Hi, our wholesalers keep asking for a ready-wired PV combiner box for house and barn roofs: four solar strings in, one pair of cables out to the inverter. Today installers build it on site from loose parts, and half of them leak or are wired wrong. One person should be able to hang it, plug in the strings and be done. A fault in one string must not be fed by the other three. Anyone must be able to switch off both output leads with one hand in full sun, and the output should also switch itself off if it stays overloaded. It needs surge protection, 15 kA a pole, with worn parts that show it and swap without tools.

The strings reach 450 V DC on a cold morning and run at about 10 A; the modules call for a 15 A string fuse, and installers carry 10 x 38 mm solar links (IEC 60269-6). Strings end in ordinary 4 mm solar plugs (IEC 62852). Output and earth cables are 10 mm2, 7 mm outside. It hangs outdoors on shaded walls, IP65, -20 to 50 °C. The space is 210 mm wide, 300 high and 130 deep with the lid shut, its own connectors and fixings included; the roof's plugs and cables hang below that. Keep it under 2.5 kg, so it can be held up in one hand. With the lid open nothing live may be in a finger's reach. The lid stays on, opens without tools and takes a padlock with a 4 mm shackle. In ten years any device inside must be replaceable by a standard one off a wholesaler's shelf.

We plan 20,000 a year and want to build it for about €40. We're a normal electrical fittings maker: sheet metal, machining, presses, moulding and an assembly hall, with regular suppliers for castings, extrusions, springs, plating, powder parts and electrical components.

## Design

**What four strings can do to one box**

Three healthy strings can push 3 × 10 = 30 A back into a shorted one. That is twice the 15 A that its modules allow, so every string needs a fuse. With all four fuses at their rating the output carries 60 A, and I size the common conductors for that.

The fuses don't guard the output. A solar fuse may carry 1.45 times its rating for an hour, so the four would let 4 × 21.8 = 87 A pass, though this roof gives only about 40 A. The output needs its own overload release.

Opening 450 V DC under load is the hardest duty, as DC has no current zero to put out the arc. Rain and heat follow: the box must be tight, yet lose its heat through its walls.

**Eight places on a rail**

A purpose-made block with fuses, switch and surge parts on common busbars would be compact. It fails the ten-year demand, because no wholesaler stocks its insides. So the devices stand on a 35 mm EN 60715 rail at 17.8 mm pitch: four fuse holders, a two-pole breaker and a two-pole surge protector. That makes 8 × 17.8 = 142.4 mm, in a room 150 mm wide at its mouth and 148 at the rail.

The breaker is also the hand switch. A separate two-pole switch would add 35.6 mm and bring the overall width from 186 to 222 mm, over the 210 allowed. Fusing both leads of each string would add 71 mm, so only the positive leads are fused inside the box.

Eleven cable entries in one row at 24 mm pitch need about 258 mm. I put them in two rows in the bottom wall: eight plug connectors and three glands, one of them between the rows. The plugs hang down and shed water.

**A light shell that stays tight**

The closed body is 170 × 220 × 110 mm, with about 0.16 m² of surface. In 1.2 mm steel it would weigh 1.5 kg; in 3 mm ABS it weighs about 0.5 kg. The estimate for the whole box is 1.8 kg, so steel would bring it to 2.8. Plastic also leaves only the surge protector to be earthed. Polycarbonate would stand sun better, but the €40 and the shaded wall decide for flame-retardant ABS.

A tongue on the base enters a foam-filled groove in the lid. Fully shut it presses 1.7 mm into 4.5 mm of foam, or 38%; latches and hinges give a little of that back. Two latches click behind the base's skirt. The lid turns on two pins and stops at 180° against the hinge lugs. Two eyes with 5 mm holes take the padlock.

Screws through the back would pierce the sealed room. Instead four steel brackets turn out from behind the base, held in blind inserts, and give wall holes at 134 × 244 mm.

**Joining the currents**

Each string's positive lead ends at the bottom of a holder. A copper comb joins the tops. Its spine is 14 × 1.5 mm and carries 45 A at most, or 2.1 A/mm². The fourth pin passes those 45 A to the output link, so it is 6.4 mm wide where the others are 4; that gives 4.7 A/mm². The negatives meet in a brass bar, where each screw presses a ferrule onto solid metal. Both main links are 10 mm² in silicone.

The fuse sits in a carrier that tilts out 70°. The clips lie about 20 mm behind the front, and covers close the comb and the negative bar.

**Putting out a 450 V arc**

One handle bar works both poles. A wire link turns a rotor that carries the contact arm; in the closed position the crank is past dead centre and holds itself. Each pole opens 7 mm.

Distance alone won't stop the arc. A magnet on each outer side pushes it along two copper runners into twelve steel plates. That makes 13 short arcs a pole and 26 in series; at about 25 V each they need 650 V, more than the roof can give.

A bimetal in the current path releases the link on overload. A coil and plunger do the same on a high fault current, and a pin carries the trip to the other pole. The link slides free in its slot, so a held handle can't keep the contacts shut.

**Surges, and knowing when the protector is worn**

Each pole has a varistor to earth in a plug-in cartridge. If it overheats, a solder joint melts, a sprung tab lifts and a coloured flag leaves the window. The two guide ribs are 2 and 3.6 mm wide, so a cartridge goes in one way only. The protector is wired to the roof side of the breaker, where it guards the array even when the output is off.

**Making 20,000 a year**

€40 leaves little for six bought devices, so we make them and let them share parts: one rail catch, one terminal cage and one foot shape serve all.

- Base, lid, latches and mounting plate are moulded in ABS. The entries cross the mould's draw and are drilled in a jig.
- Device housings are mostly glass-filled nylon, which stands the heat beside fuses and coils. Nearly all openings lie on the parting line, which saves slides.
- Clips, strips and runners are stamped from strip, with inside bends of at least one thickness. The comb and the steel cages bend tighter, 1.2 mm in 1.5 mm and 0.8 mm in 1.2 mm.
- The rail is roll-formed, the negative bar sawn and drilled, the plunger cold headed and the contact tip sintered.
- Fuses, varistors, magnets, connectors, glands, screws, rivets and metal pins are bought.

**Order of assembly**

Each holder and breaker pole is built up in one shell, the surge protector on its middle frame; then they are closed and riveted. Rail, negative bar, devices and comb go onto the mounting plate on the bench, and the plate is screwed into the base. The rear row of entries comes next, with the black leads while they can still be reached, then the front row and the red leads. Lid and brackets come last, followed by tests of polarity, insulation and switching.

**Check against the brief**

- Space: met as drawn, but the outside lever and the two-way poles must still be shown to fit. 186 mm wide over hinge and padlock eye, 270 high from connector tips to the turned-out upper brackets, 116 deep with brackets, against 210, 300 and 130. The open lid needs 270 mm to the left of the box's middle, and 285 while its latches swing.
- Mass under 2.5 kg: about 1.8 kg estimated; to be weighed. Whether one person can hang it has to be tried.
- String faults: met for a single fault, with a 15 A link of 10 × 38 in each positive lead: 30 A is over the 21.8 A it may carry. Two earth faults could bypass a single fuse, and there is no room for fuses in the negatives. So four in-line 15 A solar fuses must be packed with each box, and the installer plugs one between each negative plug and its connector, below the box; they add to the cost.
- Plugs and cables: met. The connectors are 4 mm to IEC 62852. The glands take 4 to 8 mm, the cables being 7, and the terminals open at least 5.6 mm for 10 mm² conductors about 4 mm thick.
- Switch-off by anyone: missed while the padlock is on, as the handle is behind the lid. A sealed lever outside the lid must work the handle bar; 130 − 116 = 14 mm of depth is left for it, and its coupling has to be worked out.
- Switching 450 V by hand, and overload release: to be tested. A shorted output draws only about 40 A from the roof and trips nothing; it must be switched off by hand. That stays open: its current looks like full sun, so I must ask the buyer whether the box has to cut it by itself, which would take a release that acts when the voltage is lost while current still flows, or it would trip every evening. The magnets suit current from roof to inverter only. A fault fed back by a battery inverter drives the arc the wrong way unless its own field is stronger, so switching off in that use is missed. The poles must first be changed to quench current in either direction, and then have their own test. That may take more room, and the width allows one more place on the rail at most: 186 + 17.8 = 204 mm.
- Surge, 15 kA: to be tested; the discs are bought for 40 kA. Flag: to be tested, as it depends on the solder melting in time. Swap without tools: missed. A cartridge pulls out by hand, but stays live with the breaker off, so the strings must be unplugged first, and locking solar plugs need a release tool. The protector's links must move to the breaker's output side, so that cartridges are dead once handle and inverter are both off and the inverter has discharged; the array then loses its guard while the output is off. Each output terminal must then hold a link beside its 10 mm² cable, and the links need a way up past the devices; both are still to be shown.
- 50 °C air: to be tested. At 60 A the losses are about 25 W, and 25 / (0.16 m² × 4 W/m²K) gives 39 K. At 40 A it is 11 W and 17 K, so 67 °C inside. Above 40 °C of air the box can't carry its full 60 A.
- -20 °C and IP65: to be tested.
- Finger safety: to be tested with the standard finger.
- Lid and padlock: met. The lid stays on its two pins, its latches open by hand, and a 4 mm shackle passes the 5 mm eyes.
- Standard replacements: met for rail and pitch, with 86 mm from rail to lid for devices about 70 deep. Another maker's fuse holder must also accept the comb's pins, and his breaker the outside lever; both must be tried with shelf devices, and comb or lever changed if they don't fit.
- €40: not costed; parts, in-line fuses and labour must be priced before release. ABS, shared device parts and moulds with few slides serve it.

I have yet to work the lever, the two-way poles, the moved surge links and the in-line fuses into the model below, and I won't release it without all four.

design.py (build123d, millimetres) builds the pieces and their assembly, and ends with product, the parts list, where each made piece names the folder of its shop programs. Its other words: bodies: what moves as one, the first standing still; joins: how the copies of a body hold; joints: a tree, each at 0 in the pose drawn; stops: copies that meet at the end of a range; loops: pins that close a linkage; followers: pushed along until they touch; springs: their two ends; cables: drawn only; order: each copy with the way it comes from, and how far; show: about six seconds of the product at work; stands: false if it is held, hung or bolted down; mounted: what a wall, door or bench holds; bends: pressed aside as the other moves; yearly: how many are made in a year; spec: the ratings, loads, sizes and flows of such a product; tools: tool points with their payload; harnesses: wires and cables with their ends, holds and runs, cut to length. Part 1 of 3:

FILE: design.py
from math import atan2, copysign, cos, degrees, dist, radians, sin, sqrt, tan

from build123d import *


# ---- Enclosure: x to the right, y up, z out from the wall
BOX_W, BOX_H, BOX_R = 170, 220, 12
ROOM_W, ROOM_H, ROOM_R = 150, 200, 3
BASE_D, LID_D = 78, 32
WALL, BOX_DRAFT, DRAFT, SHUT_OFF = 3, 1, 0.5, 3
MIDDLE = 139.5  # the box's middle above the connector tips
SKIRT_H, SKIRT_T, LID_RIM_H = 10, 2, 8.5
SEAL_OUT, GASKET_W, TONGUE_W = 3.7, 3.5, 2  # the seal's centre line lies outside the room
GROOVE_D, GASKET_T, TONGUE_H = 6, 4.5, 3.2  # a third of squeeze once latches and hinges have given
HINGE_X, HINGE_YS, KNUCKLE_D, KNUCKLE_L, LUG_D, LUG_L = -87, (61, -61), 8.5, 24, 6, 7.5
PIN_D, PIN_L, PIN_HOLE, PLAY = 2.5, 38, 2.48, 0.25
PIN_STOP, PIN_PILOT = 18.5, 1.6  # each pin stops on a step in its far lug, so far past its knuckle's middle
LATCH_X, LATCH_YS, LATCH_Z, LATCH_T, LATCH_RECESS, LATCH_FOLD = 85.8, (59, -59), 4.5, 2.4, 1.5, 187
EYE_X, EYE_D, EYE_HOLE = 87.6, 15, 5
FIXINGS = [(x, y) for x in (-67, 67) for y in (-92, 92)]
FIXING_D, FIXING_H, INSERT_D, INSERT_L = 10, 11.5, 6, 8
BRACKET_PATH, BRACKET_W, BRACKET_T, BRACKET_R = [(-5, 0.75), (8.5, 0.75), (13, 5.25), (38, 5.25)], 16, 1.5, 1.5
BRACKET_HOLES = {0: 5.5, 30: 6.6}  # x: diameter, for the box's screw and the wall's
BRACKET_PEG_D, BRACKET_PEG = 2.5, 6.25  # a bracket's heel meets its peg when it is turned in, and when it stands upright
BRACKET_PEGS = [(x + copysign(BRACKET_PEG, x), y - copysign(BRACKET_PEG, y)) for x, y in FIXINGS]
PLATE_W, PLATE_H, PLATE_Z, PLATE_T, PLATE_NOTCH = 134, 183, 10, 3, 14.5
GRID, GRID_HOLE, GRID_COUNT = 5, 2.6, (25, 35)
PLATE_TOP, PLATE_SPIGOT = PLATE_Z + PLATE_T, 1.3  # the screw bosses reach into the plate
PLATE_SCREWS, PLATE_RESTS, PILOT = [(0, 80), (0, -80)], [(x, y) for x in (-63.5, 63.5) for y in (-60, 0, 60)], 2.8
# Top-hat rail EN 60715, 35 x 7.5
RAIL_X, RAIL_Y, RAIL_L, RAIL_H, RAIL_T, RAIL_R = -2, 21.5, 140, 7.5, 1, 0.8
RAIL_PATH = [(-17.5, 7), (-13, 7), (-13, 0.5), (13, 0.5), (13, 7), (17.5, 7)]
RAIL_SLOT, RAIL_SLOTS = (15, 5.3), range(-50, 51, 25)
RAIL_SCREWS, RAIL_PEGS = ([(RAIL_X + x, RAIL_Y) for x in (-slot, slot)] for slot in (50, 25))
RAIL_WASHER, RAIL_PEG_H = (9, 4.3, 0.8), 1.5
# Entries in the bottom wall, by x and distance from the back: PV panel connectors M12 and glands PG9
STRING_XS, FRONT_ROW, BACK_ROW = [-60.5 + 24 * i for i in range(4)], 53, 27
PV_THREAD, PV_NUT_L, GLAND_THREAD, ENTRY_PLAY, WASHER_T = 12, 20, 15.2, 0.3, 1
WASHER_SQUEEZE = 0.2
GLANDS = [(35, BACK_ROW), (59, 42), (35, FRONT_ROW)]
# Negative junction
JUNCTION_AT, JUNCTION_W, JUNCTION_H, JUNCTION_D, JUNCTION_T = (-25, -38), 35, 14, 21, 1.5
JUNCTION_EARS = [(-10, 10.5), (10, 10.5)]
BAR_L, BAR_W, BAR_H, BAR_Z, BAR_WIRE_Z, BAR_SCREW_L, BAR_THREAD = 31, 10, 14, 5.5, 11, 8, 9.1
BAR_HOLES = {x: (3.5, 4, 0.7) if x else (5.5, 6, 1) for x in (-12, -6.5, 0, 6.5, 12)}  # x: wire way, thread, pitch

# ---- Rail devices to DIN 43880: x forward from the rail's face, y up, z across the module
MODULE, SKIN, SHOULDER, NOSE = 17.8, 1.3, 44, 22.5
HALF = MODULE / 2
INSIDE = HALF - SKIN
# Foot for the 35 rail: a fixed hook above, a guide for the catch below
FOOT = [(0, 20.2), (-3.7, 20.2), (-3.7, 16.5), (-2.2, 15.7), (-1.2, 15.7), (-1.2, 17.6), (0, 17.6),
        (0, -17.7), (-5.3, -17.7), (-5.3, -36), (0, -36)]
CATCH_TOP, CATCH_LUG, CATCH_SEAT, CATCH_X, CATCH_FACES, CATCH_TRAVEL = -21, -23.5, -33, 3.3, (-1.35, -3.85), 2.5
CATCH_TAIL, CATCH_NOTCH = (-43.5, 9), (-42, -39)  # the notch stands clear of the housing
CAGE_PATH = [(28.2, 3.4), (28.2, -4.6), (19.1, -4.6), (19.1, 4.6), (29.45, 4.6), (29.45, -4)]  # it shuts on the tail before the screw's head lands
CAGE_T, CAGE_R, CAGE_L, CAGE_FLOOR, TAIL_FACE, DRIVER_HOLE = 1.2, 0.8, 9.5, 19.7, 26.5, 7
TERMINAL_SCREW_L, RIVET_D, RIVET_SINK, PIVOT_D, PIVOT_L, PEG_D = 10, 2, 1.4, 2, 16, 1.6
FOOT_RIVETS = [(10, 33), (11.5, -33)]
STRIP_W, THIN_T, THICK_T = 7, 0.8, 1.2  # conductors
STRANDS_T, LINK_FERRULE = 0.8, (3, 4.6, 12)  # a bare 4 mm2 lead and a 10 mm2 ferrule as clamped
FERRULE_BARREL, FERRULE_COLLAR = 4.6, (7.7, 16.5)  # twin ferrules
FERRULE_X, WIRE_X = TAIL_FACE - THICK_T - FERRULE_BARREL / 2, TAIL_FACE - THIN_T - STRANDS_T / 2

# Fuse holder for IEC 60269-6 links, 10 x 38
HOLDER_H, HOLDER_FRONT, HOLDER_SCREW = 78, 60, 31
FUSE_D, FUSE_L, FUSE_CAP, FUSE_AT = 10.3, 38, 10, (35.5, -24.8)  # the clips lie 20 behind the front, out of a finger's reach
FUSE_MIDDLE = FUSE_AT[1] + FUSE_L / 2
CARRIER_W, SILL, GRIP_Y, LIP_NOTCH = 13.5, -13.7, 5, (58.5, 1.5, 62, 4.5, 8)
NAIL_GAP, NAIL_Y, GRIP_T = 4, 15.5, 1.8  # recess behind the top of the grip
CARRIER_PIVOT, CARRIER_SWING = (53.5, -18.5), 70  # so far open, the fuse is 7 from one clip and 10 from the other
CRADLE_W, CRADLE_R, HUB_W, HUB_R = 5.6, 6.8, 11.5, 2.5
PIP_D, PIP_H, PIP_CLEAR = 2.6, 0.45, 0.85  # pips on the carrier's cheeks
CLIP_Y, CLIP_W, CLIP_R, CLIP_TAIL_W, CLIP_TAIL_END = 15.8, 6, 1.6, 6, 35
CLIP_BACKS = (21, TAIL_FACE - THIN_T)  # upper, lower
CLIP_WRAP, CLIP_FLARE = 12, 28  # angles of each blade's seat and lead-in
# Pin comb at 17.8; the last pin is wider, as it carries three strings to the link, and all are cranked to let the link pass
COMB_Y, COMB_T, COMB_SPINE, COMB_PINS, COMB_PIN_L, COMB_CRANK, COMB_R = 40, 1.5, 14, (4, 4, 4, 6.4), 13.5, 3.1, 1.2
COMB_PATH = [(y, z + COMB_T / 2) for y, z in ((-COMB_PIN_L, COMB_CRANK), (-1.1 - COMB_CRANK, COMB_CRANK), (-1.1, 0), (COMB_SPINE, 0))]
COMB_EDGES = [(i - 1.5) * MODULE + side * w / 2 for i, w in enumerate(COMB_PINS) for side in (-1, 1)]
COMB_X, COVER_T, COVER_LIP = CLIP_BACKS[0] + THIN_T, 1.1, -0.9

# Breaker pole
BREAKER_H, BREAKER_FRONT, BREAKER_SCREW = 80, 66, 32.5
HANDLE_AT, DRUM_D, DRUM_W, LEVER_T, LEVER_L, THROW = (60, -8.5), 16, 9, 3.6, 14.2, 76
DRUM_GROOVES, DRUM_GROOVE_D = (40, 70), 0.8  # by their angle from the lever
FLAG_WINDOW, FLAG_Y, FLAG_Z, FLAG_WAY, TIE_L = (2, 5), 10.3, 4, 29, 34
TIE_PIN_AT, TIE_PIN_D, TIE_PIN_L, TIE_PIN_HOLE = LEVER_L - LEVER_T / 2, 1.5, 32, 1.49
ROTOR_AT, ROTOR_SWING = (50, 8.5), 22
# The crank ends 17 past dead centre, and leaves the contacts 1.3 of overtravel once all play is taken up
CRANK_R, CRANK_ANGLE, LATCH_R, LATCH_ANGLE, SLOT_LEAN, SLOT_L = 4.7, 76, 8, -12, 20, 4.2
LINK_D, LINK_Z, LINK_LEG, LAYER, LAYER_T = 1.5, 6, 9, 1.2, 2  # rotor and trip lever flank the arm
ARM_PIVOT, ARM_STOP, ARM_SEAT, ARM_NOSE = (-9, 0), (-3.5, 4), (-4.4, -2.3), (-20.2, -3.8)
RESET_GAP, LATCH_BITE, ROTOR_STOP_D = 0.4, 0.75, 3  # room for the trip lever to drop in behind the link, and its overlap
TRIP_PIN_AT, TRIP_PIN_D, TRIP_SWING = (2.8, 7), 2.8, 10
COIL_X, COIL_Y, PLUNGER_Y, PLUNGER_STROKE, TUBE_D = 34, -13.2, -19.8, 4, 6.8
COIL = dict(d=3, radius=5, pitch=3.2, turns=3.5, leg=COIL_X - TAIL_FACE)
PLUNGER = [(0, 0), (2.4, 0), (2.4, 6), (2, 6), (2, 16.1), (1.1, 16.1), (1.1, 21), (0, 21)]  # it strikes with half its air gap shut
YOKE_PATH, YOKE_W, YOKE_T = [(28.5, 0.8), (41.3, 0.8), (41.3, -16), (28.5, -16)], 10, 1
YOKE_HOLES = (2.6, TUBE_D + 0.1)
TAIL_X, RUNNER_W, LOAD_PAD = TAIL_FACE - THICK_T / 2, 13, (-24, -11)
LINE_PATH = [(TAIL_X, 37.2), (TAIL_X, 21), (12, 21), (4.5, 13.5)]
RUNNER_PATH = [(26.3, 17), (8 + THICK_T * sqrt(2), 17), (3.2, 12.2 - THICK_T * sqrt(2)), (3.2, -13)]  # it lies on the line strip's slope
FIXED_PATH, FIXED_NECK = [(TAIL_X, -9.5), (TAIL_X, 1.9), (32, 1.9)], -0.4  # above the neck it is as wide as the yoke
# Cold, the bimetal stands 1.5 from the trip lever and trips at 170 C; its screw sets that down to 145 C, over the 120 C of 60 A in the hot box
BIMETAL_AT, BIMETAL = (13.5, 19.4), (49.5, 9, 1)
CALIBRATION_AT, CALIBRATION_NUT_Y, CALIBRATION_L = (22.2, 21.6), 23.8, 5  # reached through the empty upper terminal
BARRIERS, BARRIER_LAP = [(1.4, -19.3, 2.6, 24), (44.2, 20.65, 60.2, 21.7)], 5.8  # across the seam, behind runner and over bimetal
YOKE_SCREEN = [(37, 1.4), (41.9, 1.4), (41.9, -21), (43.2, -21), (43.2, 1.5), (42, 2.7), (37, 2.7)]  # 7 round it from yoke to contact spring
ARC_XS, ARC_Y, ARC_PLATE = [5.2 + 1.7 * i for i in range(12)], -17.8, (13, 17.5, 0.8)  # 26 arcs in two poles take 650 V
ARC_TAB, CHEEK_T, CHEEK_ENDS = 7, 1, (3.9, 25.2)
MAGNET_AT, MAGNET = (19.5, 8.7), (30, 15, 2)  # 30 to 40 mT across the contacts, 12 at the plates

# Surge protector
SURGE_H, SURGE_FRONT, SURGE_SCREW, BAY_FLOOR = 90, 68, 34, 20
STATUS_WINDOW, STATUS_Y = (4.4, 11.5), 17.5
BLADE_Y, BLADE_TIP, BLADE_ROOT, TRAY_X, TRAY_Z = 18.5, 11, (44, 49), 21.5, -5.7
SOCKET_PATH = [(26.1, 38.7), (26.1, 25.8), (18.1, 25.8), (18.1, 19.1), (8, 20.5), (8, 16.5), (15.6, 17.75), (17.8, 16.6)]
LINE_BLADE_PATH = [(BLADE_Y, -3.5), (BLADE_Y, 5.7), (5, 5.7), (-4, -0.5), (-8.5, -0.5)]
SOLDER_FOOT, BLADE_CHAMFER = (6, 3.3), 1.2  # the tab's foot is widened to 40 mm2 of solder
GUIDES, GUIDE_Y = {1: 2, -1: 3.6}, 23.9  # a cartridge's upper and lower rib differ, so that it goes in one way only
EARTH_BLADE_PATH = [(-BLADE_Y, 3.5), (-BLADE_Y, -5.3), (0, -5.3)]
VARISTOR, VARISTOR_X, FLAG_PIVOT, FLAG_BACK, FLAG_SPRING_Z = (34, 34, 4), 45.5, (26.5, 6), -0.7, 1.2
FLAG_R, FLAG_EDGE, FLAG_HUB, TAB_LIFT, TRAY_END = 39.8, -1.4, 7.2, 5, 66.6

# Springs
CATCH_SPRING = dict(wire=0.4, outer=3.4, active_coils=7, free_length=11.5, fitted_length=CATCH_LUG - CATCH_SEAT)
FLAG_SPRING = dict(d=0.6, radius=3.1, pitch=1.2, turns=4.5, leg=6)
CONTACT_SPRING = dict(wire=0.55, outer=4, active_coils=10, free_length=16, fitted_length=13.2)
PLUNGER_SPRING = dict(wire=0.35, outer=4.9, active_coils=7, free_length=18.5, fitted_length=14.1)
RETURN_SPRING = dict(d=0.4, radius=2.7, pitch=0.44, turns=5, leg=6)
SPRING_TOP = (ROTOR_AT[0] + ARM_SEAT[0], ROTOR_AT[1] + ARM_SEAT[1])
SPRING_FOOT = (SPRING_TOP[0], SPRING_TOP[1] - CONTACT_SPRING["fitted_length"])
HANDLE_SPRING_TURN, HANDLE_SPRING_Z, TRIP_SPRING_TURN, TRIP_SPRING_Z = 160, -7.2, 211.5, 3.8

CUT = Mode.SUBTRACT
ON_FLOOR = (Align.CENTER, Align.CENTER, Align.MIN)


# ---- Features that many pieces share
def turned(point, angle, about=(0, 0)):
    x, y, a = *point, radians(angle)
    return about[0] + x * cos(a) - y * sin(a), about[1] + x * sin(a) + y * cos(a)


def pad(x0, y0, x1, y1, z0, z1, mode=Mode.ADD, r=0, draft=DRAFT, plane=Plane.XY):
    """A rectangular rib or pocket that narrows from z0 to z1."""
    with BuildSketch(plane.offset(z0)) as outline:
        with Locations(((x0 + x1) / 2, (y0 + y1) / 2)):
            Rectangle(abs(x1 - x0), abs(y1 - y0))
        if r:
            fillet(outline.vertices(), r)
    return extrude(outline.sketch, z1 - z0, taper=draft, mode=mode)


def slab(w, h, z0, z1, mode=Mode.ADD, **more):
    return pad(-w / 2, -h / 2, w / 2, h / 2, z0, z1, mode, **more)


def drafted(sketch, height, mode=Mode.ADD, angle=DRAFT):
    """An extrusion whose sides are then drafted, so that its inside corners stay sharp."""
    parting, body = Plane(sketch.face()), extrude(sketch, height, mode=Mode.PRIVATE).solid()
    if angle:
        body = body.draft(body.faces().filter_by(parting, reverse=True), parting, copysign(angle, height))
    add(body, mode=mode)


def prism(points, z0, z1, mode=Mode.ADD, draft=DRAFT, plane=Plane.XY):
    """A rib or pocket of any outline that narrows from z0 to z1."""
    with BuildSketch(plane.offset(z0)) as outline:
        Polygon(*points, align=None)
    drafted(outline.sketch, z1 - z0, mode, draft)


def post(places, d, z0, z1, mode=Mode.ADD, draft=DRAFT, plane=Plane.XY):
    """Round bosses or cored holes that narrow from z0 to z1."""
    with BuildSketch(plane.offset(z0)) as outline:
        with Locations(*places):
            Circle(d / 2)
    return extrude(outline.sketch, z1 - z0, taper=draft, mode=mode)


def bore(places, d, z0, z1, plane=Plane.XY):
    post(places, d, z0, z1, CUT, 0, plane)


def lathe(profile, mode=Mode.ADD):
    with BuildSketch(Plane.XZ) as section:
        Polygon(*profile, align=None)
    revolve(section.sketch, Axis.Z, mode=mode)


def bend_radii(path, r):
    return r if isinstance(r, list) else [r] * (len(path) - 2)


def strip(path, t, r, z0, z1, plane=Plane.XY):
    """Strip of thickness t, bent along its centre line with inside radius r, or one for each bend."""
    with BuildSketch(plane.offset(z0)) as section:
        with BuildLine():
            FilletPolyline(*path, radius=[inside + t / 2 for inside in bend_radii(path, r)])
        trace(line_width=t)
    extrude(section.sketch, z1 - z0, dir=plane.z_dir)


def room(out, z0, z1, mode=Mode.ADD, draft=BOX_DRAFT):
    """The outline of the box's room, grown by out."""
    return slab(ROOM_W + 2 * out, ROOM_H + 2 * out, z0, z1, mode, r=ROOM_R + out, draft=draft)


def seal_ring(width, z0, z1):
    with BuildPart() as ring:
        room(SEAL_OUT + width / 2, z0, z1)
        room(SEAL_OUT - width / 2, z0, z1, CUT, -BOX_DRAFT)
    return ring.part


def tub(rim, back):
    """Four walls and a floor, from the rim's level to the outside of the back."""
    floor = back + (WALL if rim > back else -WALL)
    with BuildPart() as body:
        room(WALL, rim, back)
        fillet(body.edges().filter_by_position(Axis.Z, back - 0.1, back + 0.1), WALL + 1)
        room(0, rim, floor, CUT)
        fillet(body.edges(Select.LAST).filter_by_position(Axis.Z, floor - 0.1, floor + 0.1), 1)
    return body.part


def barrel(d, length):
    with BuildPart() as body:
        slab(d + 1, length, 0, d, draft=BOX_DRAFT)
        mirror(about=Plane.XY)
        Cylinder(d / 2, length, rotation=(90, 0, 0), mode=Mode.INTERSECT)
    return body.part


def padlock_eye(z0, z1):
    edge = BOX_W / 2
    with BuildSketch(Plane.XY.offset(z0)) as eye:
        Polygon((edge - 1, -12), (edge + 3, -7), (edge + 3, 7), (edge - 1, 12), align=None)
        with Locations((EYE_X, 0)):
            Circle(EYE_D / 2)
    drafted(eye.sketch, z1 - z0, angle=BOX_DRAFT)
    bore([(EYE_X, 0)], EYE_HOLE, z0, z1)


# ---- Enclosure
GAP = KNUCKLE_L / 2 + PLAY  # half the room between two lugs
HINGE_LUGS = [y + side * (GAP + LUG_L / 2) for y in HINGE_YS for side in (-1, 1)]


def entry(x, z):
    """A place on the outside of the drafted bottom wall, its z pointing out."""
    return Pos(x, -ROOM_H / 2 - WALL + (BASE_D - z) * tan(radians(BOX_DRAFT)), z) * Rot(90 + BOX_DRAFT, 0, 0)


PLUS_ENTRIES = [entry(x, FRONT_ROW) for x in STRING_XS]
MINUS_ENTRIES = [entry(x, BACK_ROW) for x in STRING_XS]
GLAND_ENTRIES = [entry(*place) for place in GLANDS]
ENTRY_HOLES = [(place, PV_THREAD + ENTRY_PLAY) for place in MINUS_ENTRIES + PLUS_ENTRIES]
ENTRY_HOLES += [(place, GLAND_THREAD + ENTRY_PLAY) for place in GLAND_ENTRIES]


def pin_holes(x, z, knuckles):
    bore([(z, x)], PIN_PILOT, -BOX_H / 2, BOX_H / 2, Plane.ZX)
    for y in knuckles:
        out = y / abs(y)
        bore([(z, x)], PIN_HOLE, y - out * PIN_STOP, out * BOX_H / 2, Plane.ZX)


def make_base(drilled=True):
    edge, skirt_end = BOX_W / 2, BASE_D - SKIRT_H
    with BuildPart() as base:
        with BuildSketch(Plane.XY.offset(BASE_D)) as flange:
            RectangleRounded(BOX_W, BOX_H, BOX_R)
            with Locations(*[(edge, y) for y in LATCH_YS]):
                Rectangle(2 * LATCH_RECESS, KNUCKLE_L + 1, mode=CUT)
            with Locations(*[(HINGE_X, y) for y in HINGE_YS]):
                Rectangle(KNUCKLE_D + 2 * PLAY, 2 * GAP, mode=CUT)
        drafted(flange.sketch, -SKIRT_H, angle=BOX_DRAFT)
        with BuildSketch(Plane.XY.offset(skirt_end)) as channel:  # behind the flange
            add(flange.sketch_local)
            offset(amount=-SKIRT_T, kind=Kind.INTERSECTION)
        drafted(channel.sketch, SKIRT_H - WALL, CUT, BOX_DRAFT)
        room(1, BASE_D, skirt_end, CUT)
        add(tub(BASE_D, 0))
        add(seal_ring(TONGUE_W, BASE_D, BASE_D + TONGUE_H))
        padlock_eye(BASE_D, BASE_D - WALL)
        stop = 2 * HINGE_X + edge  # the open lid rests against the lugs
        with BuildSketch(Plane.XY.offset(BASE_D)) as lugs:
            with Locations(*[(0, y) for y in HINGE_YS]):
                flare = [(1 - edge, GAP + LUG_L + 6), (-edge - 1.2, GAP + LUG_L + 1.2), (stop, GAP + LUG_L)]
                Polygon(*flare, *[(x, -y) for x, y in flare[::-1]], align=None)
                Rectangle(2 * BOX_W, 2 * GAP, mode=CUT)
        extrude(lugs.sketch, -SKIRT_H, taper=DRAFT)
        with Locations(*[(HINGE_X, y, BASE_D) for y in HINGE_LUGS]):
            add(barrel(LUG_D, LUG_L))
        for y in HINGE_LUGS:
            pad(HINGE_X - 1.5, y - 1.5, HINGE_X + 1.5, y + 1.5, BASE_D + LUG_D, BASE_D, CUT, draft=3)
            pad(stop + 1.8, y - 2, -edge + 0.5, y + 2, skirt_end, BASE_D - 3.5, CUT)  # coring
        pin_holes(HINGE_X, BASE_D, HINGE_YS)
        post(FIXINGS, FIXING_D, WALL, FIXING_H)
        bore(FIXINGS, INSERT_D, 0, INSERT_L + 1.2)  # blind, for the inserts that take the wall brackets
        post(BRACKET_PEGS, BRACKET_PEG_D, 1, -BRACKET_T)
        post([(0, 0)], 6.5, 0, -BRACKET_T, draft=5)  # foot of the sprue
        post(PLATE_SCREWS, 7.5, WALL, PLATE_Z + PLATE_SPIGOT)
        bore(PLATE_SCREWS, PILOT, PLATE_TOP, WALL - 0.5)
        add([pad(x - 1, y - 2, x + 1, y + 2, WALL, PLATE_Z, Mode.PRIVATE) for x, y in PLATE_RESTS])
        if drilled:
            for place, d in ENTRY_HOLES:
                bore([(0, 0)], d, 1, -WALL - 1, Plane(place))
    return base.part


def lug_room():
    return barrel(LUG_D + 2 * PLAY, 2 * (GAP + LUG_L + 2 * PLAY))


def make_lid():
    """Drawn shut, with its flange on z = 0."""
    edge, rim = BOX_W / 2, 7.5
    with BuildPart() as lid:
        slab(BOX_W, BOX_H, 0, WALL, r=BOX_R, draft=BOX_DRAFT)
        for y in LATCH_YS:
            pad(edge - 5, y - GAP - LUG_L, edge + 5, y + GAP + LUG_L, 0, LID_RIM_H, r=2.5)
            pad(ROOM_W / 2 + rim - 1, y - GAP, edge + 6, y + GAP, 0, LID_RIM_H, CUT, draft=-DRAFT)
        for y in HINGE_YS:
            pad(-edge, y - GAP - LUG_L, 5 - edge, y + GAP + LUG_L, 0, LID_RIM_H, draft=BOX_DRAFT)
        room(rim, 0, LID_RIM_H)
        room(1, 0, LID_RIM_H, CUT)
        add(tub(0, LID_D))
        padlock_eye(0, WALL)
        add(seal_ring(GASKET_W, 0, GROOVE_D), mode=CUT)
        with Locations(*[(HINGE_X, y, 0) for y in HINGE_YS]):
            add(lug_room(), mode=CUT)
            add(barrel(KNUCKLE_D, KNUCKLE_L))
        bore([(HINGE_X, 0)], PIN_D + PLAY, -BOX_H / 2, BOX_H / 2, Plane.XZ)
        pin_holes(LATCH_X, LATCH_Z, LATCH_YS)
    return lid.part


def make_gasket():
    with BuildPart() as gasket:
        add(seal_ring(GASKET_W, 0, GROOVE_D))
        split(bisect_by=Plane.XY.offset(GROOVE_D - GASKET_T))
    return gasket.part


def make_latch():
    """Its hook lies under the base's skirt; its bowed back springs 0.4 as the bead clicks in behind."""
    hook, inner, outer = -LATCH_Z - SKIRT_H, 1, 1 + LATCH_T
    with BuildPart() as latch:
        with BuildSketch() as profile:
            Polygon((-1.7, 0), (inner, -7.5), (inner, hook + 1), (0, hook), (-4.4, hook), (-5.3, hook + 0.9), (-5.9, hook + 0.9), (-6.8, hook - 0.8),
                    (-6.8, hook - LATCH_T), (inner, hook - LATCH_T), (3, hook - 10), (5, hook - 9), (outer, hook - 1), (outer, -7.2), (0.8, 0), align=None)
            Circle(LUG_D / 2)
        drafted(profile.sketch, KNUCKLE_L / 2)
        post([(0, 0)], PIN_D + 0.4, KNUCKLE_L / 2, 0, CUT)
        mirror(about=Plane.XY)
        pad(hook - 10, -KNUCKLE_L / 2, 10, KNUCKLE_L / 2, -10, 10, Mode.INTERSECT, r=4, draft=0, plane=Plane.YZ)
    return latch.part


def make_wall_bracket():
    """Turned out, its hole stands 12 beyond the flange; the crank keeps the box's screw off the wall."""
    with BuildPart() as bracket:
        strip(BRACKET_PATH, BRACKET_T, BRACKET_T, -BRACKET_W / 2, BRACKET_W / 2, Plane.XZ)
        pad(BRACKET_PATH[0][0], -BRACKET_W / 2, BRACKET_PATH[-1][0], BRACKET_W / 2, 0, 10, Mode.INTERSECT, r=BRACKET_R, draft=0)
        for x, d in BRACKET_HOLES.items():
            bore([(x, 0)], d, 0, 10)
    return bracket.part


JUNCTION_SCREWS = [(JUNCTION_AT[0] + x, JUNCTION_AT[1] + y) for x, y in JUNCTION_EARS]


def make_grid_plate():
    bosses = RAIL_SCREWS + JUNCTION_SCREWS
    grid = [tuple(place.position)[:2] for place in GridLocations(GRID, GRID, *GRID_COUNT)]
    grid = [p for p in grid if all(dist(p, q) > 6 for q in bosses + PLATE_SCREWS) and all(dist(p, q) > PLATE_NOTCH + 3 for q in FIXINGS)]
    with BuildPart() as plate:
        with BuildSketch() as outline:
            Rectangle(PLATE_W, PLATE_H)
            with Locations(*FIXINGS):
                Circle(PLATE_NOTCH, mode=CUT)
            fillet(outline.vertices(), 2)
        extrude(Face(outline.wire(), [Pos(*p) * Wire.make_rect(GRID_HOLE, GRID_HOLE) for p in grid]), PLATE_T, dir=(0, 0, 1))
        post(bosses, 7.5, 0, -6)
        post(RAIL_PEGS, RAIL_SLOT[1] - 0.2, PLATE_T, PLATE_T + RAIL_PEG_H, draft=3)  # they set the rail straight
        bore(bosses, PILOT, PLATE_T, -6)
        bore(PLATE_SCREWS, 4.2, 0, PLATE_T)
        bore(PLATE_SCREWS, 8.2, 0, PLATE_SPIGOT)
    return plate.part


def make_rail():
    with BuildPart() as rail:
        strip(RAIL_PATH, RAIL_T, RAIL_R, -RAIL_L / 2, RAIL_L / 2, Plane.YZ)
        with BuildSketch():
            with Locations(*[(x, 0) for x in RAIL_SLOTS]):
                SlotOverall(*RAIL_SLOT)
        extrude(amount=RAIL_T, mode=CUT)
    return rail.part


def string_mouth(side):
    return pad(side * 3.7, BAR_WIRE_Z - 2.8, side * 14.8, BAR_WIRE_Z + 2.8, BAR_W / 2 - 0.5, JUNCTION_W, CUT, r=2, draft=0, plane=Plane.XZ)


def link_mouth():
    return post([(BAR_WIRE_Z, 0)], 9, BAR_W / 2 - 0.5, JUNCTION_W, CUT, 0, Plane.ZX)


def barb_window(side):
    return pad(-3.3, JUNCTION_D - 10, 3.3, JUNCTION_D - 7.25, side * (BAR_L / 2 - 0.5), side * JUNCTION_W, CUT, draft=0, plane=Plane.YZ)


def make_junction_box():
    with BuildPart() as box:
        slab(JUNCTION_W, JUNCTION_H, 0, JUNCTION_D)
        slab(BAR_L + 0.5, BAR_W + 0.5, JUNCTION_D, JUNCTION_T, CUT)
        for x, y in JUNCTION_EARS:
            pad(x - 0.6, -BAR_W / 2 - 1, x + 0.6, BAR_W / 2 + 1, JUNCTION_T, BAR_Z)  # carries the bar
            pad(x - 4, 0, x + 4, y + 4, 0, JUNCTION_T, r=3.5)
        bore(JUNCTION_EARS, 4, 0, JUNCTION_T)
        link_mouth()
        for side in (-1, 1):
            string_mouth(side)
            barb_window(side)
    return box.part


def make_junction_cover():
    end = JUNCTION_W / 2
    with BuildPart() as cover:
        pad(-end - JUNCTION_T, 0, end + JUNCTION_T, 2, 0, JUNCTION_H / 2 + 0.5)
        with BuildSketch():  # snap legs
            Polygon((end, 1), (end, -7.5), (end - 0.6, -7.5), (end - 0.6, -8), (end + 0.4, -10), (end + 1.2, -10), (end + 1.2, 1), align=None)
            mirror(about=Plane.YZ)
        extrude(amount=3)
        for x in (-3.75, 3.75):  # they hold the bar down
            pad(x - 0.6, BAR_Z + BAR_H - JUNCTION_D + 0.1, x + 0.6, 1, 0, 3)
        mirror(about=Plane.XY)
    return cover.part


def make_negative_bar():
    """Each thread ends in its wire way, so that the screw presses the ferrule onto solid brass."""
    middle = BAR_WIRE_Z - BAR_Z
    with BuildPart() as bar:
        Box(BAR_L, BAR_W, BAR_H, align=ON_FLOOR)
        for x, (way, d, _) in BAR_HOLES.items():
            bore([(x, middle)], way, -BAR_W, BAR_W, Plane.XZ)
            bore([(x, 0)], d, BAR_H, BAR_H - BAR_THREAD)
    return bar.part


# ---- What the rail devices share. Ribs and openings are (x0, y0, x1, y1, the z at which they end)
def modular(height, front, nose=NOSE):
    lower = [(0, -height / 2), (SHOULDER, -height / 2), (SHOULDER, -nose), (front, -nose)]
    return lower + [(x, -y) for x, y in lower[::-1]]


def both_ends(boxes):
    return boxes + [(x0, -y0, x1, -y1, z) for x0, y0, x1, y1, z in boxes]


def terminal_ribs(screw, height):
    """They guide the cage, and keep the screw's head out of a finger's reach."""
    inner, outer, end = screw - 5, screw + 5, height / 2 - 0.5
    return both_ends([(17, inner - SKIN, 43, inner, 0), (17, inner - 1, 18.3, end, 0), (29.4, outer, 30.7, end, 0),
                      (18, screw - 0.6, 43, screw + 0.6, 5.4), (40.4, screw - 1, 43, screw + 1, 3.7)])


def mouths(height):
    return both_ends([(18.6, height / 2 - 2, 29, height / 2 + 2, 4.8)])


CATCH_RIBS = [(1, CATCH_TOP, 6.6, CATCH_TOP + 1.5, 0), (1, CATCH_SEAT - SKIN, 6.6, CATCH_SEAT, 0), (5.3, CATCH_SEAT - 1, 6.6, CATCH_TOP + 1, 0)]
CATCH_SLOTS = [(-3.9, -38, -1.3, -16, INSIDE), (-2, CATCH_LUG - CATCH_TRAVEL, 4.5, CATCH_TOP, INSIDE)]
HANDLE_GAP = (LEVER_T / 2 + (BREAKER_FRONT - HANDLE_AT[0]) * sin(radians(THROW / 2))) / cos(radians(THROW / 2))

# The insides of the three housings
HOLDER = dict(
    outline=modular(HOLDER_H, HOLDER_FRONT), screws=(HOLDER_SCREW, -HOLDER_SCREW), rivets=FOOT_RIVETS + [(23, FUSE_MIDDLE)],
    ribs=terminal_ribs(HOLDER_SCREW, HOLDER_H)
    + [(19.7, 5.6, CLIP_BACKS[0], 14.4, 0), (19.7, 5.6, 27, 6.9, 0), (19.7, 13.1, 29.8, 14.4, 0),  # seat of the upper clip
       (24.4, -25, 25.7, -17.2, 0), (24.4, -18.5, 30.3, -17.2, 3.2)],  # seat of the lower clip
    openings=CATCH_SLOTS + mouths(HOLDER_H) + [(57, SILL, 62, NOSE - 1.8, CARRIER_W / 2 + PLAY), LIP_NOTCH, (28.2, -26.5, 42.7, -24.2, 5)]
    + [(x - 0.1, y0, x + THIN_T + 0.1, y1, 3.2) for x, (y0, y1) in zip(CLIP_BACKS, ((12.5, 27), (-27, -24)))])
BREAKER = dict(
    outline=modular(BREAKER_H, BREAKER_FRONT), screws=(BREAKER_SCREW, -BREAKER_SCREW), rivets=FOOT_RIVETS + [(49, -18.7)],
    ribs=terminal_ribs(BREAKER_SCREW, BREAKER_H)
    + [(1, -19.2, 3.8, 0.5, 6.6), (25.3, -19.2, 26.6, 0.5, 6.6), (3.7, -19.2, 24, -17.9, 5),  # round the arc chute
       (15, 17.8, 16.3, 23.2, 0), (18, 23, 19.3, 26.8, 0),  # fulcrum of the bimetal, and flank of the calibration nut
       (28, -22.4, 43, -21.1, 0), (38.5, -17, 40.5, -15, 5.1),  # round the release
       (43.3, -8.3, 49.2, SPRING_FOOT[1], 0), (47.9, -8.3, 49.2, -3, 0), (45, -8, 46.2, -3, 2.2)],  # seat of the contact spring
    openings=CATCH_SLOTS + mouths(BREAKER_H) + both_ends([(TAIL_X - 0.7, 25, TAIL_X + 0.7, 28, 3.6)])
    + [(63, HANDLE_AT[1] - HANDLE_GAP, 68, HANDLE_AT[1] + HANDLE_GAP, DRUM_W / 2 + PLAY), (14, 19.3, 17, 21.7, BIMETAL[1] / 2 + 0.1)]
    + [(COIL_X - 1.2, -23, COIL_X + 1.2, -20.5, 1.2)]  # room for the coil tube's gate mark
    + [(CALIBRATION_AT[0] - 1.6, 25, CALIBRATION_AT[0] + 1.6, 28, 1.6)]
    + [(x, -42, x + 1.5, -38, 4) for x in (7, 10, 13)])  # vents for the arc's gas
SURGE = dict(
    outline=[(0, -39), (6, -SURGE_H / 2), *modular(SURGE_H, BAY_FLOOR - 0.1, NOSE + 0.1)[1:]],  # the cut corner lets a screwdriver reach the catch
    screws=(SURGE_SCREW, -SURGE_SCREW), rivets=FOOT_RIVETS + [(10, 0)],
    ribs=terminal_ribs(SURGE_SCREW, SURGE_H) + both_ends([(6.2, 14, 7.5, 22, 0), (19, 23, 43, GUIDE_Y + 1.2, 0)]),
    openings=CATCH_SLOTS + mouths(SURGE_H) + both_ends([(25.6, 27, 26.6, 30, 3.6), (18, BLADE_Y - 0.7, 22, BLADE_Y + 0.7, 3.8)])
    + [(BAY_FLOOR - 0.3, side * 22, SHOULDER + 2, side * GUIDE_Y, w / 2 + 0.15) for side, w in GUIDES.items()])
SURGE_PLUS = dict(SURGE, screws=(SURGE_SCREW,), openings=[o for o in SURGE["openings"] if o != mouths(SURGE_H)[1]])


def opening(x0, y0, x1, y1, depth):
    """A notch of that size at its floor, which widens toward the parting face."""
    lean, (low, high) = depth * tan(radians(SHUT_OFF)), sorted((y0, y1))
    return pad(x0 - lean, low - lean, x1 + lean, high + lean, 0, depth, Mode.PRIVATE, draft=SHUT_OFF)


def half_shell(outline, screws, rivets, ribs, openings, outer=True):
    """The left half of a module, open at z = 0. An inner half lies back to back with another."""
    with BuildPart() as shell:
        with BuildSketch() as side:
            Polygon(*outline, *FOOT, align=None)
        drafted(side.sketch, HALF)
        if outer:
            chamfer(shell.edges().group_by(Axis.Z)[-1], 0.25)
        else:
            mirror(about=Plane.XY.offset(HALF / 2), mode=Mode.REPLACE)
        with BuildSketch() as hollow:
            Polygon(*outline, align=None)
            offset(amount=-SKIN, kind=Kind.INTERSECTION)
        drafted(hollow.sketch, INSIDE, CUT)
        add([pad(*corners, INSIDE, top, Mode.PRIVATE) for *corners, top in CATCH_RIBS + ribs])
        add([opening(*sizes) for sizes in openings], mode=CUT)
        bore([(y, 0) for y in screws], DRIVER_HOLE, SHOULDER - 2, SHOULDER, Plane.YZ)
        post(rivets, 6, INSIDE, 0)
        post(rivets, RIVET_D + 0.3, 0, HALF, CUT)
        if outer:
            bore(rivets, 4, HALF - RIVET_SINK, HALF)
    return shell.part


def pivot_boss(place, top):
    post([place], 4.4, INSIDE, top)
    post([place], PIVOT_D + 1, top, top + 0.8, CUT, 35)
    bore([place], PIVOT_D, 0, PIVOT_L / 2 + 0.1)


def other_hand(shell):
    return mirror(shell, Plane.XY, mode=Mode.PRIVATE)


def make_cage():
    with BuildPart() as cage:
        strip(CAGE_PATH, CAGE_T, CAGE_R, -CAGE_L / 2, CAGE_L / 2)
        bore([(0, 0)], 5, TAIL_FACE, SHOULDER, Plane.YZ)
    return cage.part


def make_rail_catch():
    (front, back), seat, (tail, width) = CATCH_FACES, CATCH_LUG, CATCH_TAIL
    with BuildPart() as catch:
        prism([(front, -15.7), (front - 0.5, -15.7), (back, -17.7), (back, tail), (front, tail), (front, seat), (5, seat), (5, CATCH_TOP),
               (front, CATCH_TOP)], 0, INSIDE - PLAY)
        pad(back - 1, tail - 1, 0, -37.5, INSIDE, width / 2, CUT)
        pad(-2.5, CATCH_NOTCH[0], 0, CATCH_NOTCH[1], INSIDE, 0, CUT)  # notch for a screwdriver
        mirror(about=Plane.XY)
        post([(CATCH_X, 0)], 2.3, -seat - 1, -seat + 1.5, draft=0, plane=Plane.XZ)
    return catch.part


def make_spring(wire, outer, fitted_length, **_):
    with BuildPart() as spring:
        Cylinder(outer / 2, fitted_length, align=ON_FLOOR)
        Hole(outer / 2 - wire)
    return spring.part


def make_winding(d, radius, pitch, turns, leg):
    """A coil of wire with two straight legs."""
    with BuildPart() as winding:
        with BuildLine():
            Helix(pitch, pitch * turns, radius)
        with BuildSketch(Plane.XZ):
            with Locations((radius, 0)):
                Circle(d / 2)
        sweep(is_frenet=True)
        extrude(winding.faces().filter_by(GeomType.PLANE), leg)
    return winding.part


# ---- Fuse holder
def make_holder_shell():
    with BuildPart() as shell:
        add(half_shell(**HOLDER))
        pivot_boss(CARRIER_PIVOT, HUB_W / 2 + PLAY)
        with BuildSketch(Plane.XY.offset(INSIDE)):  # this arch keeps the fuse down while its lower cap is in the clip
            with BuildLine(mode=Mode.PRIVATE):
                arch = CenterArc(CARRIER_PIVOT, NOSE - SKIN / 2 - CARRIER_PIVOT[1], 96, 30.5)
            SlotArc(arch, SKIN)
        extrude(amount=-INSIDE, taper=DRAFT)
        pad(SHOULDER - SKIN - 0.3, 20.6, SHOULDER + 1.5, 22, INSIDE, 0)
    return shell.part


def fuse_pocket(mode=CUT):
    return post([(0, FUSE_AT[0])], FUSE_D + 0.3, FUSE_AT[1], 60, mode, -DRAFT, Plane.ZX)


def when_open(x, y):
    """The point of the shut carrier that comes to x, y when it is open."""
    return turned((x - CARRIER_PIVOT[0], y - CARRIER_PIVOT[1]), CARRIER_SWING, CARRIER_PIVOT)


def make_fuse_carrier():
    """Its pips spring the shells' lips 0.2 each, and click in behind them when it is shut and before them when it is open."""
    x, floor, side, back, front = *FUSE_AT, CARRIER_W / 2, FUSE_AT[0] + 6, HOLDER_FRONT
    sill, grip, heel = when_open(front - SKIN, SILL), front + NAIL_GAP, CARRIER_PIVOT[1] - HUB_R + 0.3
    pips = [(front - SKIN - PIP_CLEAR, 8), when_open(front + PIP_CLEAR, -2.5)]
    with BuildPart() as carrier:
        prism([(back, heel), (CARRIER_PIVOT[0], heel), (55, -16.8), sill, turned((1.7, 0), CARRIER_SWING, sill), (55, -9.6), (59.4, SILL + 1.5),
               (front, SILL + 1.5), (front, 1), (grip + 1, GRIP_Y + 0.5), (grip + 1, NAIL_Y), (front - 0.2, NAIL_Y), (front - 0.2, 20),
               (50, 20.3), (back, 18.4)], 0, side)  # the step above the hub meets the sill when the carrier is open
        prism([(back + 1.5, heel + 1.4), (49.2, heel + 1.4), (49.2, -9.4), (55, -8.1), (58.5, -9.8), (58.5, 1.6), (grip - 0.2, 6.4),
               (grip - 0.2, NAIL_Y - 1.5), (58.3, NAIL_Y - 1.5), (58.3, 18.6), (50, 18.8), (back + 1.5, 17.2)], side, 0.8, CUT)
        post([CARRIER_PIVOT], 2 * HUB_R, 0, side)
        bore([CARRIER_PIVOT], 6, HUB_W / 2, side)
        post(pips[:1], PIP_D + 0.4, 0, side)
        post(pips, PIP_D, side, side + PIP_H, draft=65)
        prism([(grip, GRIP_Y), (grip + GRIP_T, GRIP_Y), (grip + GRIP_T, NOSE), (grip, NOSE)], 0, HALF - 0.3)
        pad(x - CRADLE_R, floor - 1.2, x + CRADLE_R, 10, 0, CRADLE_W / 2)  # the cradle passes between the clips' blades
        pad(x - CRADLE_R, -15, x + CRADLE_R, -4.5, 0, side)
        mirror(about=Plane.XY)
        fuse_pocket()
        bore([CARRIER_PIVOT], PIVOT_D + 0.2, -HALF, HALF)
    return carrier.part


def both_sides(half):
    return [(x, -y) for x, y in half] + half[::-1]


CLIP_SIDE = (FUSE_D + THIN_T) / 2
CLIP_SEAT = (FUSE_AT[0], CLIP_SIDE / cos(radians(CLIP_WRAP)))
CLIP_LIP, CLIP_NECK = (turned((2.8 * side, 0), -CLIP_WRAP * side, CLIP_SEAT) for side in (1, -1))
CLIP_PATH = both_sides([turned((1.7, 0), CLIP_FLARE, CLIP_LIP), CLIP_LIP, CLIP_SEAT, CLIP_NECK, (CLIP_BACKS[0] + THIN_T / 2, 5.5)])
CLIP_RADII = [FUSE_D / 2 if x == FUSE_AT[0] else CLIP_R for x, _ in CLIP_PATH[1:-1]]
CLIP_TAILS = (CLIP_TAIL_END - FUSE_MIDDLE - CLIP_Y, CLIP_TAIL_END + FUSE_MIDDLE - CLIP_Y)
WING_XS, WING_ROOT = (FUSE_AT[0] - 4.5, FUSE_AT[0] + 3), (CLIP_SIDE, -CLIP_W / 2 - 0.5)
WING_PATH = [(CLIP_SIDE, 0), WING_ROOT, turned((0, -1.7), CLIP_FLARE, WING_ROOT)]
LOWER_CLIP_PATH = both_sides([(WING_XS[1], CLIP_SIDE), (CLIP_BACKS[1] + THIN_T / 2, CLIP_SIDE)])


def clip_tail(back, length):
    pad(back, -CLIP_TAIL_W / 2, back + THIN_T, CLIP_TAIL_W / 2, 0, length, draft=0)


def make_fuse_clip():
    """The upper cap comes from the front, and clicks into the blades' seats."""
    with BuildPart() as clip:
        strip(CLIP_PATH, THIN_T, CLIP_RADII, -CLIP_W / 2, CLIP_W / 2)
        clip_tail(CLIP_BACKS[0], CLIP_TAILS[0])
    return clip.part


def make_lower_fuse_clip():
    """The lower cap comes end first from above, so the blades are flat and flared along their upper edges."""
    with BuildPart() as clip:
        strip(LOWER_CLIP_PATH, THIN_T, CLIP_R, -CLIP_W / 2, CLIP_W / 2)
        for side in (-1, 1):
            strip([(side * y, z) for y, z in WING_PATH], THIN_T, CLIP_R, *WING_XS, Plane.YZ)
        clip_tail(CLIP_BACKS[1], CLIP_TAILS[1])
    return clip.part


def comb_outline(tip, root, top):
    teeth = [(x, y) for i, x in enumerate(COMB_EDGES) for y in ((tip, root) if i % 2 else (root, tip))]
    return [(COMB_EDGES[-1], top), (COMB_EDGES[0], top), *teeth[1:-1]]


COMB_KEYS = (-MODULE, 0)  # holes that key the cover


def make_comb():
    with BuildPart() as comb:
        strip(COMB_PATH, COMB_T, COMB_R, -2 * MODULE, 2 * MODULE, Plane.YZ)
        with BuildSketch() as outline:
            Polygon(*comb_outline(-COMB_PIN_L, 0, COMB_SPINE), align=None)
            fillet(outline.vertices(), 0.8)
        extrude(amount=COMB_CRANK + COMB_T, mode=Mode.INTERSECT)
        bore([(x, COMB_SPINE / 2) for x in COMB_KEYS], 2 * COMB_T, 0, COMB_T)
    return comb.part


def make_comb_cover():
    """Moulded over the comb's spine."""
    with BuildPart() as cover:
        with BuildSketch(Plane.XY.offset(COMB_T / 2)) as outline:
            with Locations((COMB_EDGES[0] - COVER_T, COVER_LIP)):
                Rectangle(COMB_EDGES[-1] - COMB_EDGES[0] + 2 * COVER_T, COMB_SPINE + COVER_T - COVER_LIP, align=Align.MIN)
            fillet(outline.vertices().group_by(Axis.Y)[-1], 2)
        extrude(amount=COMB_T / 2 + COVER_T, both=True, taper=BOX_DRAFT)
        add(make_comb(), mode=CUT)
    return cover.part


# ---- Breaker. The handle is drawn at mid throw; rotor, arm and trip lever with the contacts shut
CRANK, LATCH_POINT = turned((CRANK_R, 0), CRANK_ANGLE), turned((LATCH_R, 0), LATCH_ANGLE)
LINK_FROM, LINK_TO = turned(CRANK, -THROW / 2, HANDLE_AT), turned(LATCH_POINT, -ROTOR_SWING, ROTOR_AT)
LINK_L = dist(LINK_FROM, LINK_TO)
ROTOR_HEEL, HEEL_SLOPE = (-11, 2.1), 29  # the open rotor's back rests on a peg, so that it can be latched again
ROTOR_STOP = turned(turned((1.4, ROTOR_STOP_D / 2), HEEL_SLOPE, ROTOR_HEEL), -ROTOR_SWING, ROTOR_AT)


def spring_peg(leg, turn, about=(0, 0)):
    """The peg on which a return spring's first (-1) or last (1) leg bears."""
    return turned((RETURN_SPRING["radius"] + (RETURN_SPRING["d"] + PEG_D) / 2, 5 * leg), turn, about)


def flag_window(mode=CUT):
    (h, w), y, z = FLAG_WINDOW, FLAG_Y, FLAG_Z
    return pad(y - h / 2, z - w / 2, y + h / 2, z + w / 2, BREAKER_FRONT - SKIN - 0.2, BREAKER_FRONT + 30, mode, draft=-3, plane=Plane.YZ)


def make_breaker_shell(left):
    with BuildPart() as shell:
        add(half_shell(**BREAKER))
        pivot_boss(HANDLE_AT, DRUM_W / 2 + 0.2)
        pivot_boss(ROTOR_AT, LAYER + LAYER_T + 0.2)
        with BuildSketch(Plane.XY.offset(INSIDE)):  # way for the trip pin
            with BuildLine(mode=Mode.PRIVATE):
                way = ThreePointArc(*[turned(TRIP_PIN_AT, a, ROTOR_AT) for a in (-ROTOR_SWING - TRIP_SWING, 0, 6)])
            SlotArc(way, TRIP_PIN_D + 0.8)
        extrude(amount=SKIN, mode=CUT)
        (w, h, t), pocket = MAGNET, Plane(MAGNET_AT)
        slab(w + 2 * SKIN, h + 2 * SKIN, INSIDE, INSIDE - t, plane=pocket)  # this wall shields the magnet from the arc
        pad(1, MAGNET_AT[1] - h / 2 - SKIN, 4, MAGNET_AT[1] + h / 2 + SKIN, INSIDE, INSIDE - 1)
        slab(w + 0.2, h + 0.2, HALF, HALF - t - 0.1, CUT, plane=pocket)
        if left:
            flag_window()
            post([spring_peg(1, TRIP_SPRING_TURN, ROTOR_AT)], PEG_D, INSIDE, 4.8, draft=0)
            for x0, y0, x1, y1 in BARRIERS:
                pad(x0, y0, x1, y1, INSIDE, -BARRIER_LAP)
            pad(1, -20, 2, 24, INSIDE, 0)
        else:
            x0, y0, x1, y1 = BARRIERS[1]
            pad(x0 - 0.1, y0, x1 + 0.1, y1, 0, BARRIER_LAP + 0.2, CUT)
            prism(YOKE_SCREEN, INSIDE, 0.2 - INSIDE)  # it spans the pole, with no seam
            for y in (-20.5, SPRING_FOOT[1]):
                pad(42, y - SKIN, 44, y, INSIDE, 0)
            post([ROTOR_STOP], ROTOR_STOP_D, INSIDE, LAYER + 0.2)
            post([spring_peg(-1, HANDLE_SPRING_TURN, HANDLE_AT)], PEG_D, INSIDE, 5.6, draft=0)
    return shell.part if left else other_hand(shell.part)


def make_handle():
    side = DRUM_W / 2
    with BuildPart() as handle:
        post([(0, 0)], DRUM_D, 0, side)
        pad(0, -LEVER_T / 2, LEVER_L, LEVER_T / 2, 0, side)
        post([(0, 0)], DRUM_D - 3, side, 1, CUT)
        post([turned((DRUM_D / 2, 0), a) for a in DRUM_GROOVES], DRUM_GROOVE_D, side, 0, CUT)
        with BuildSketch():  # hub and crank
            SlotCenterPoint(turned((2.8, 0), CRANK_ANGLE), (0, 0), 4.2)
        extrude(amount=side, taper=DRAFT)
        mirror(about=Plane.XY)
        post([spring_peg(1, HANDLE_SPRING_TURN + THROW / 2)], PEG_D + 0.08, 0, -6.5)
        Hole(PIVOT_D / 2 + 0.1)
        bore([CRANK], LINK_D + 0.15, -side, side)
        bore([(TIE_PIN_AT, 0)], TIE_PIN_HOLE, -side, side)
    return handle.part


def make_tie_bar():
    with BuildPart() as bar:
        slab(LEVER_T + 2.8, TIE_L, LEVER_L - 3.6, LEVER_L + 1.2, r=0.8)
        slab(LEVER_T + 2.6, TIE_L - 6, LEVER_L + 1.2, LEVER_L + 2, r=1, draft=20)
        for y in (-HALF, HALF):
            pad(-LEVER_T / 2 - 0.1, y - DRUM_W / 2 - 0.2, LEVER_T / 2 + 0.1, y + DRUM_W / 2 + 0.2, LEVER_L - 3.6, LEVER_L + 0.1, CUT)
        slab(LEVER_T, 6, LEVER_L - 3.6, LEVER_L, CUT)  # coring
        bore([(0, TIE_PIN_AT)], TIE_PIN_HOLE, -TIE_L, TIE_L, Plane.XZ)
    return bar.part


def make_link():
    with BuildPart() as link:
        with BuildLine(Plane.XZ):
            FilletPolyline((0, 0), (0, LINK_LEG), (LINK_L, LINK_LEG), (LINK_L, 0), radius=LINK_D)
        with BuildSketch():
            Circle(LINK_D / 2)
        sweep()
    return link.part

def make_rotor():
    """It carries the contact arm, and the slot in which the link trips free."""
    back, slot_way = -LAYER - LAYER_T, LATCH_ANGLE + 180 - SLOT_LEAN
    with BuildPart() as rotor:
        prism([(-11, -2.1), (0, -2.6), (7, -3), (2, 2.8), (-2.5, 5.4), turned((6.8, 0), HEEL_SLOPE, ROTOR_HEEL), ROTOR_HEEL], back, -LAYER)
        with BuildSketch(Plane.XY.offset(back)):
            SlotCenterPoint(turned((SLOT_L / 2, 0), slot_way, LATCH_POINT), LATCH_POINT, 4.2)
        extrude(amount=LAYER - 0.2 - back, taper=DRAFT)
        post([(0, 0), (2.8, 0.4)], 4.2, back, LAYER - 0.2)
        post([ARM_PIVOT], 2.4, -LAYER, LAYER - 0.2, draft=0)
        post([ARM_STOP], 2, -LAYER, LAYER + LAYER_T)
        with BuildSketch():
            SlotCenterPoint(*[turned((s, 0), slot_way, LATCH_POINT) for s in (SLOT_L / 2, -0.25)], LINK_D + 0.15)
        extrude(amount=HALF, both=True, mode=CUT)
        Hole(PIVOT_D / 2 + 0.1)
    return rotor.part


def make_trip_lever():
    """It turns with the rotor and carries the position flag, whose edge the bimetal meets. Its nose props the link; the plunger strikes its tail."""
    paddle, prop, face = (-16.5, -3.7), LATCH_R - LINK_D / 2 - RESET_GAP, LAYER + LAYER_T
    nose = [turned(p, LATCH_ANGLE) for p in ((2.4, -2.4), (prop, -1.8), (prop, LATCH_BITE), (2.5, LATCH_BITE))]
    flag = [turned((13.5, y), FLAG_WAY) for y in (-0.6, 2.2)]
    with BuildPart() as lever:
        prism([(-17, -3.1), (-16, -4.3), (-10.5, -1.3), (-2.5, -1.3), (-1.5, -2.4), *nose, (2, 3.2), (4.5, 4.8), *flag, (1.5, 9), (-1, 5.2), (-2.5, 5.2),
               (-2.5, 2), (-11.5, 2)], face, LAYER)
        for z in (LAYER, FLAG_Z + 3):
            pad(13, -1.6, 14.3, 2.4, face, z, plane=Plane.XY.rotated((0, 0, FLAG_WAY)))
        post([paddle], 1.8, face, -1)
        post([spring_peg(-1, TRIP_SPRING_TURN + ROTOR_SWING)], PEG_D, face, 5, draft=0)
        bore([TRIP_PIN_AT], PIVOT_D - 0.02, 0, HALF)
        Hole(PIVOT_D / 2 + 0.1)
    return lever.part


def make_trip_pin():
    """It couples the two poles; its shoulders keep it between their trip levers."""
    end = [(0, 0), (0.8, 0.05), (PIVOT_D / 2, 0.3), (PIVOT_D / 2, LAYER_T), (TRIP_PIN_D / 2, LAYER_T + 0.05)]
    with BuildPart() as pin:
        lathe(end + [(r, MODULE + LAYER_T - z) for r, z in end[::-1]])
    return pin.part


def make_contact_arm():
    seat = turned(ARM_SEAT, ROTOR_SWING)
    with BuildPart() as arm:
        with BuildSketch():
            Polygon((-22.2, ARM_NOSE[1]), (-18.2, ARM_NOSE[1]), (-18.2, -0.6), (-17.3, 0.4), (-16, 0.4), (-11, -3), turned((-2.2, 0), ROTOR_SWING, seat),
                    turned((1.2, 0), ROTOR_SWING, seat), (-2.8, 0), (-2.7, 3), (-6, 3), (-7, 3.6), (-18, 3.9), (-23.8, 1.3), (-24, -1), align=None)
            with Locations(ARM_NOSE):
                Circle(2)
            with Locations(seat):
                Circle(1.1)
            with Locations(ARM_PIVOT):
                Circle(1.3, mode=CUT)
        extrude(amount=LAYER_T)
    return arm.part
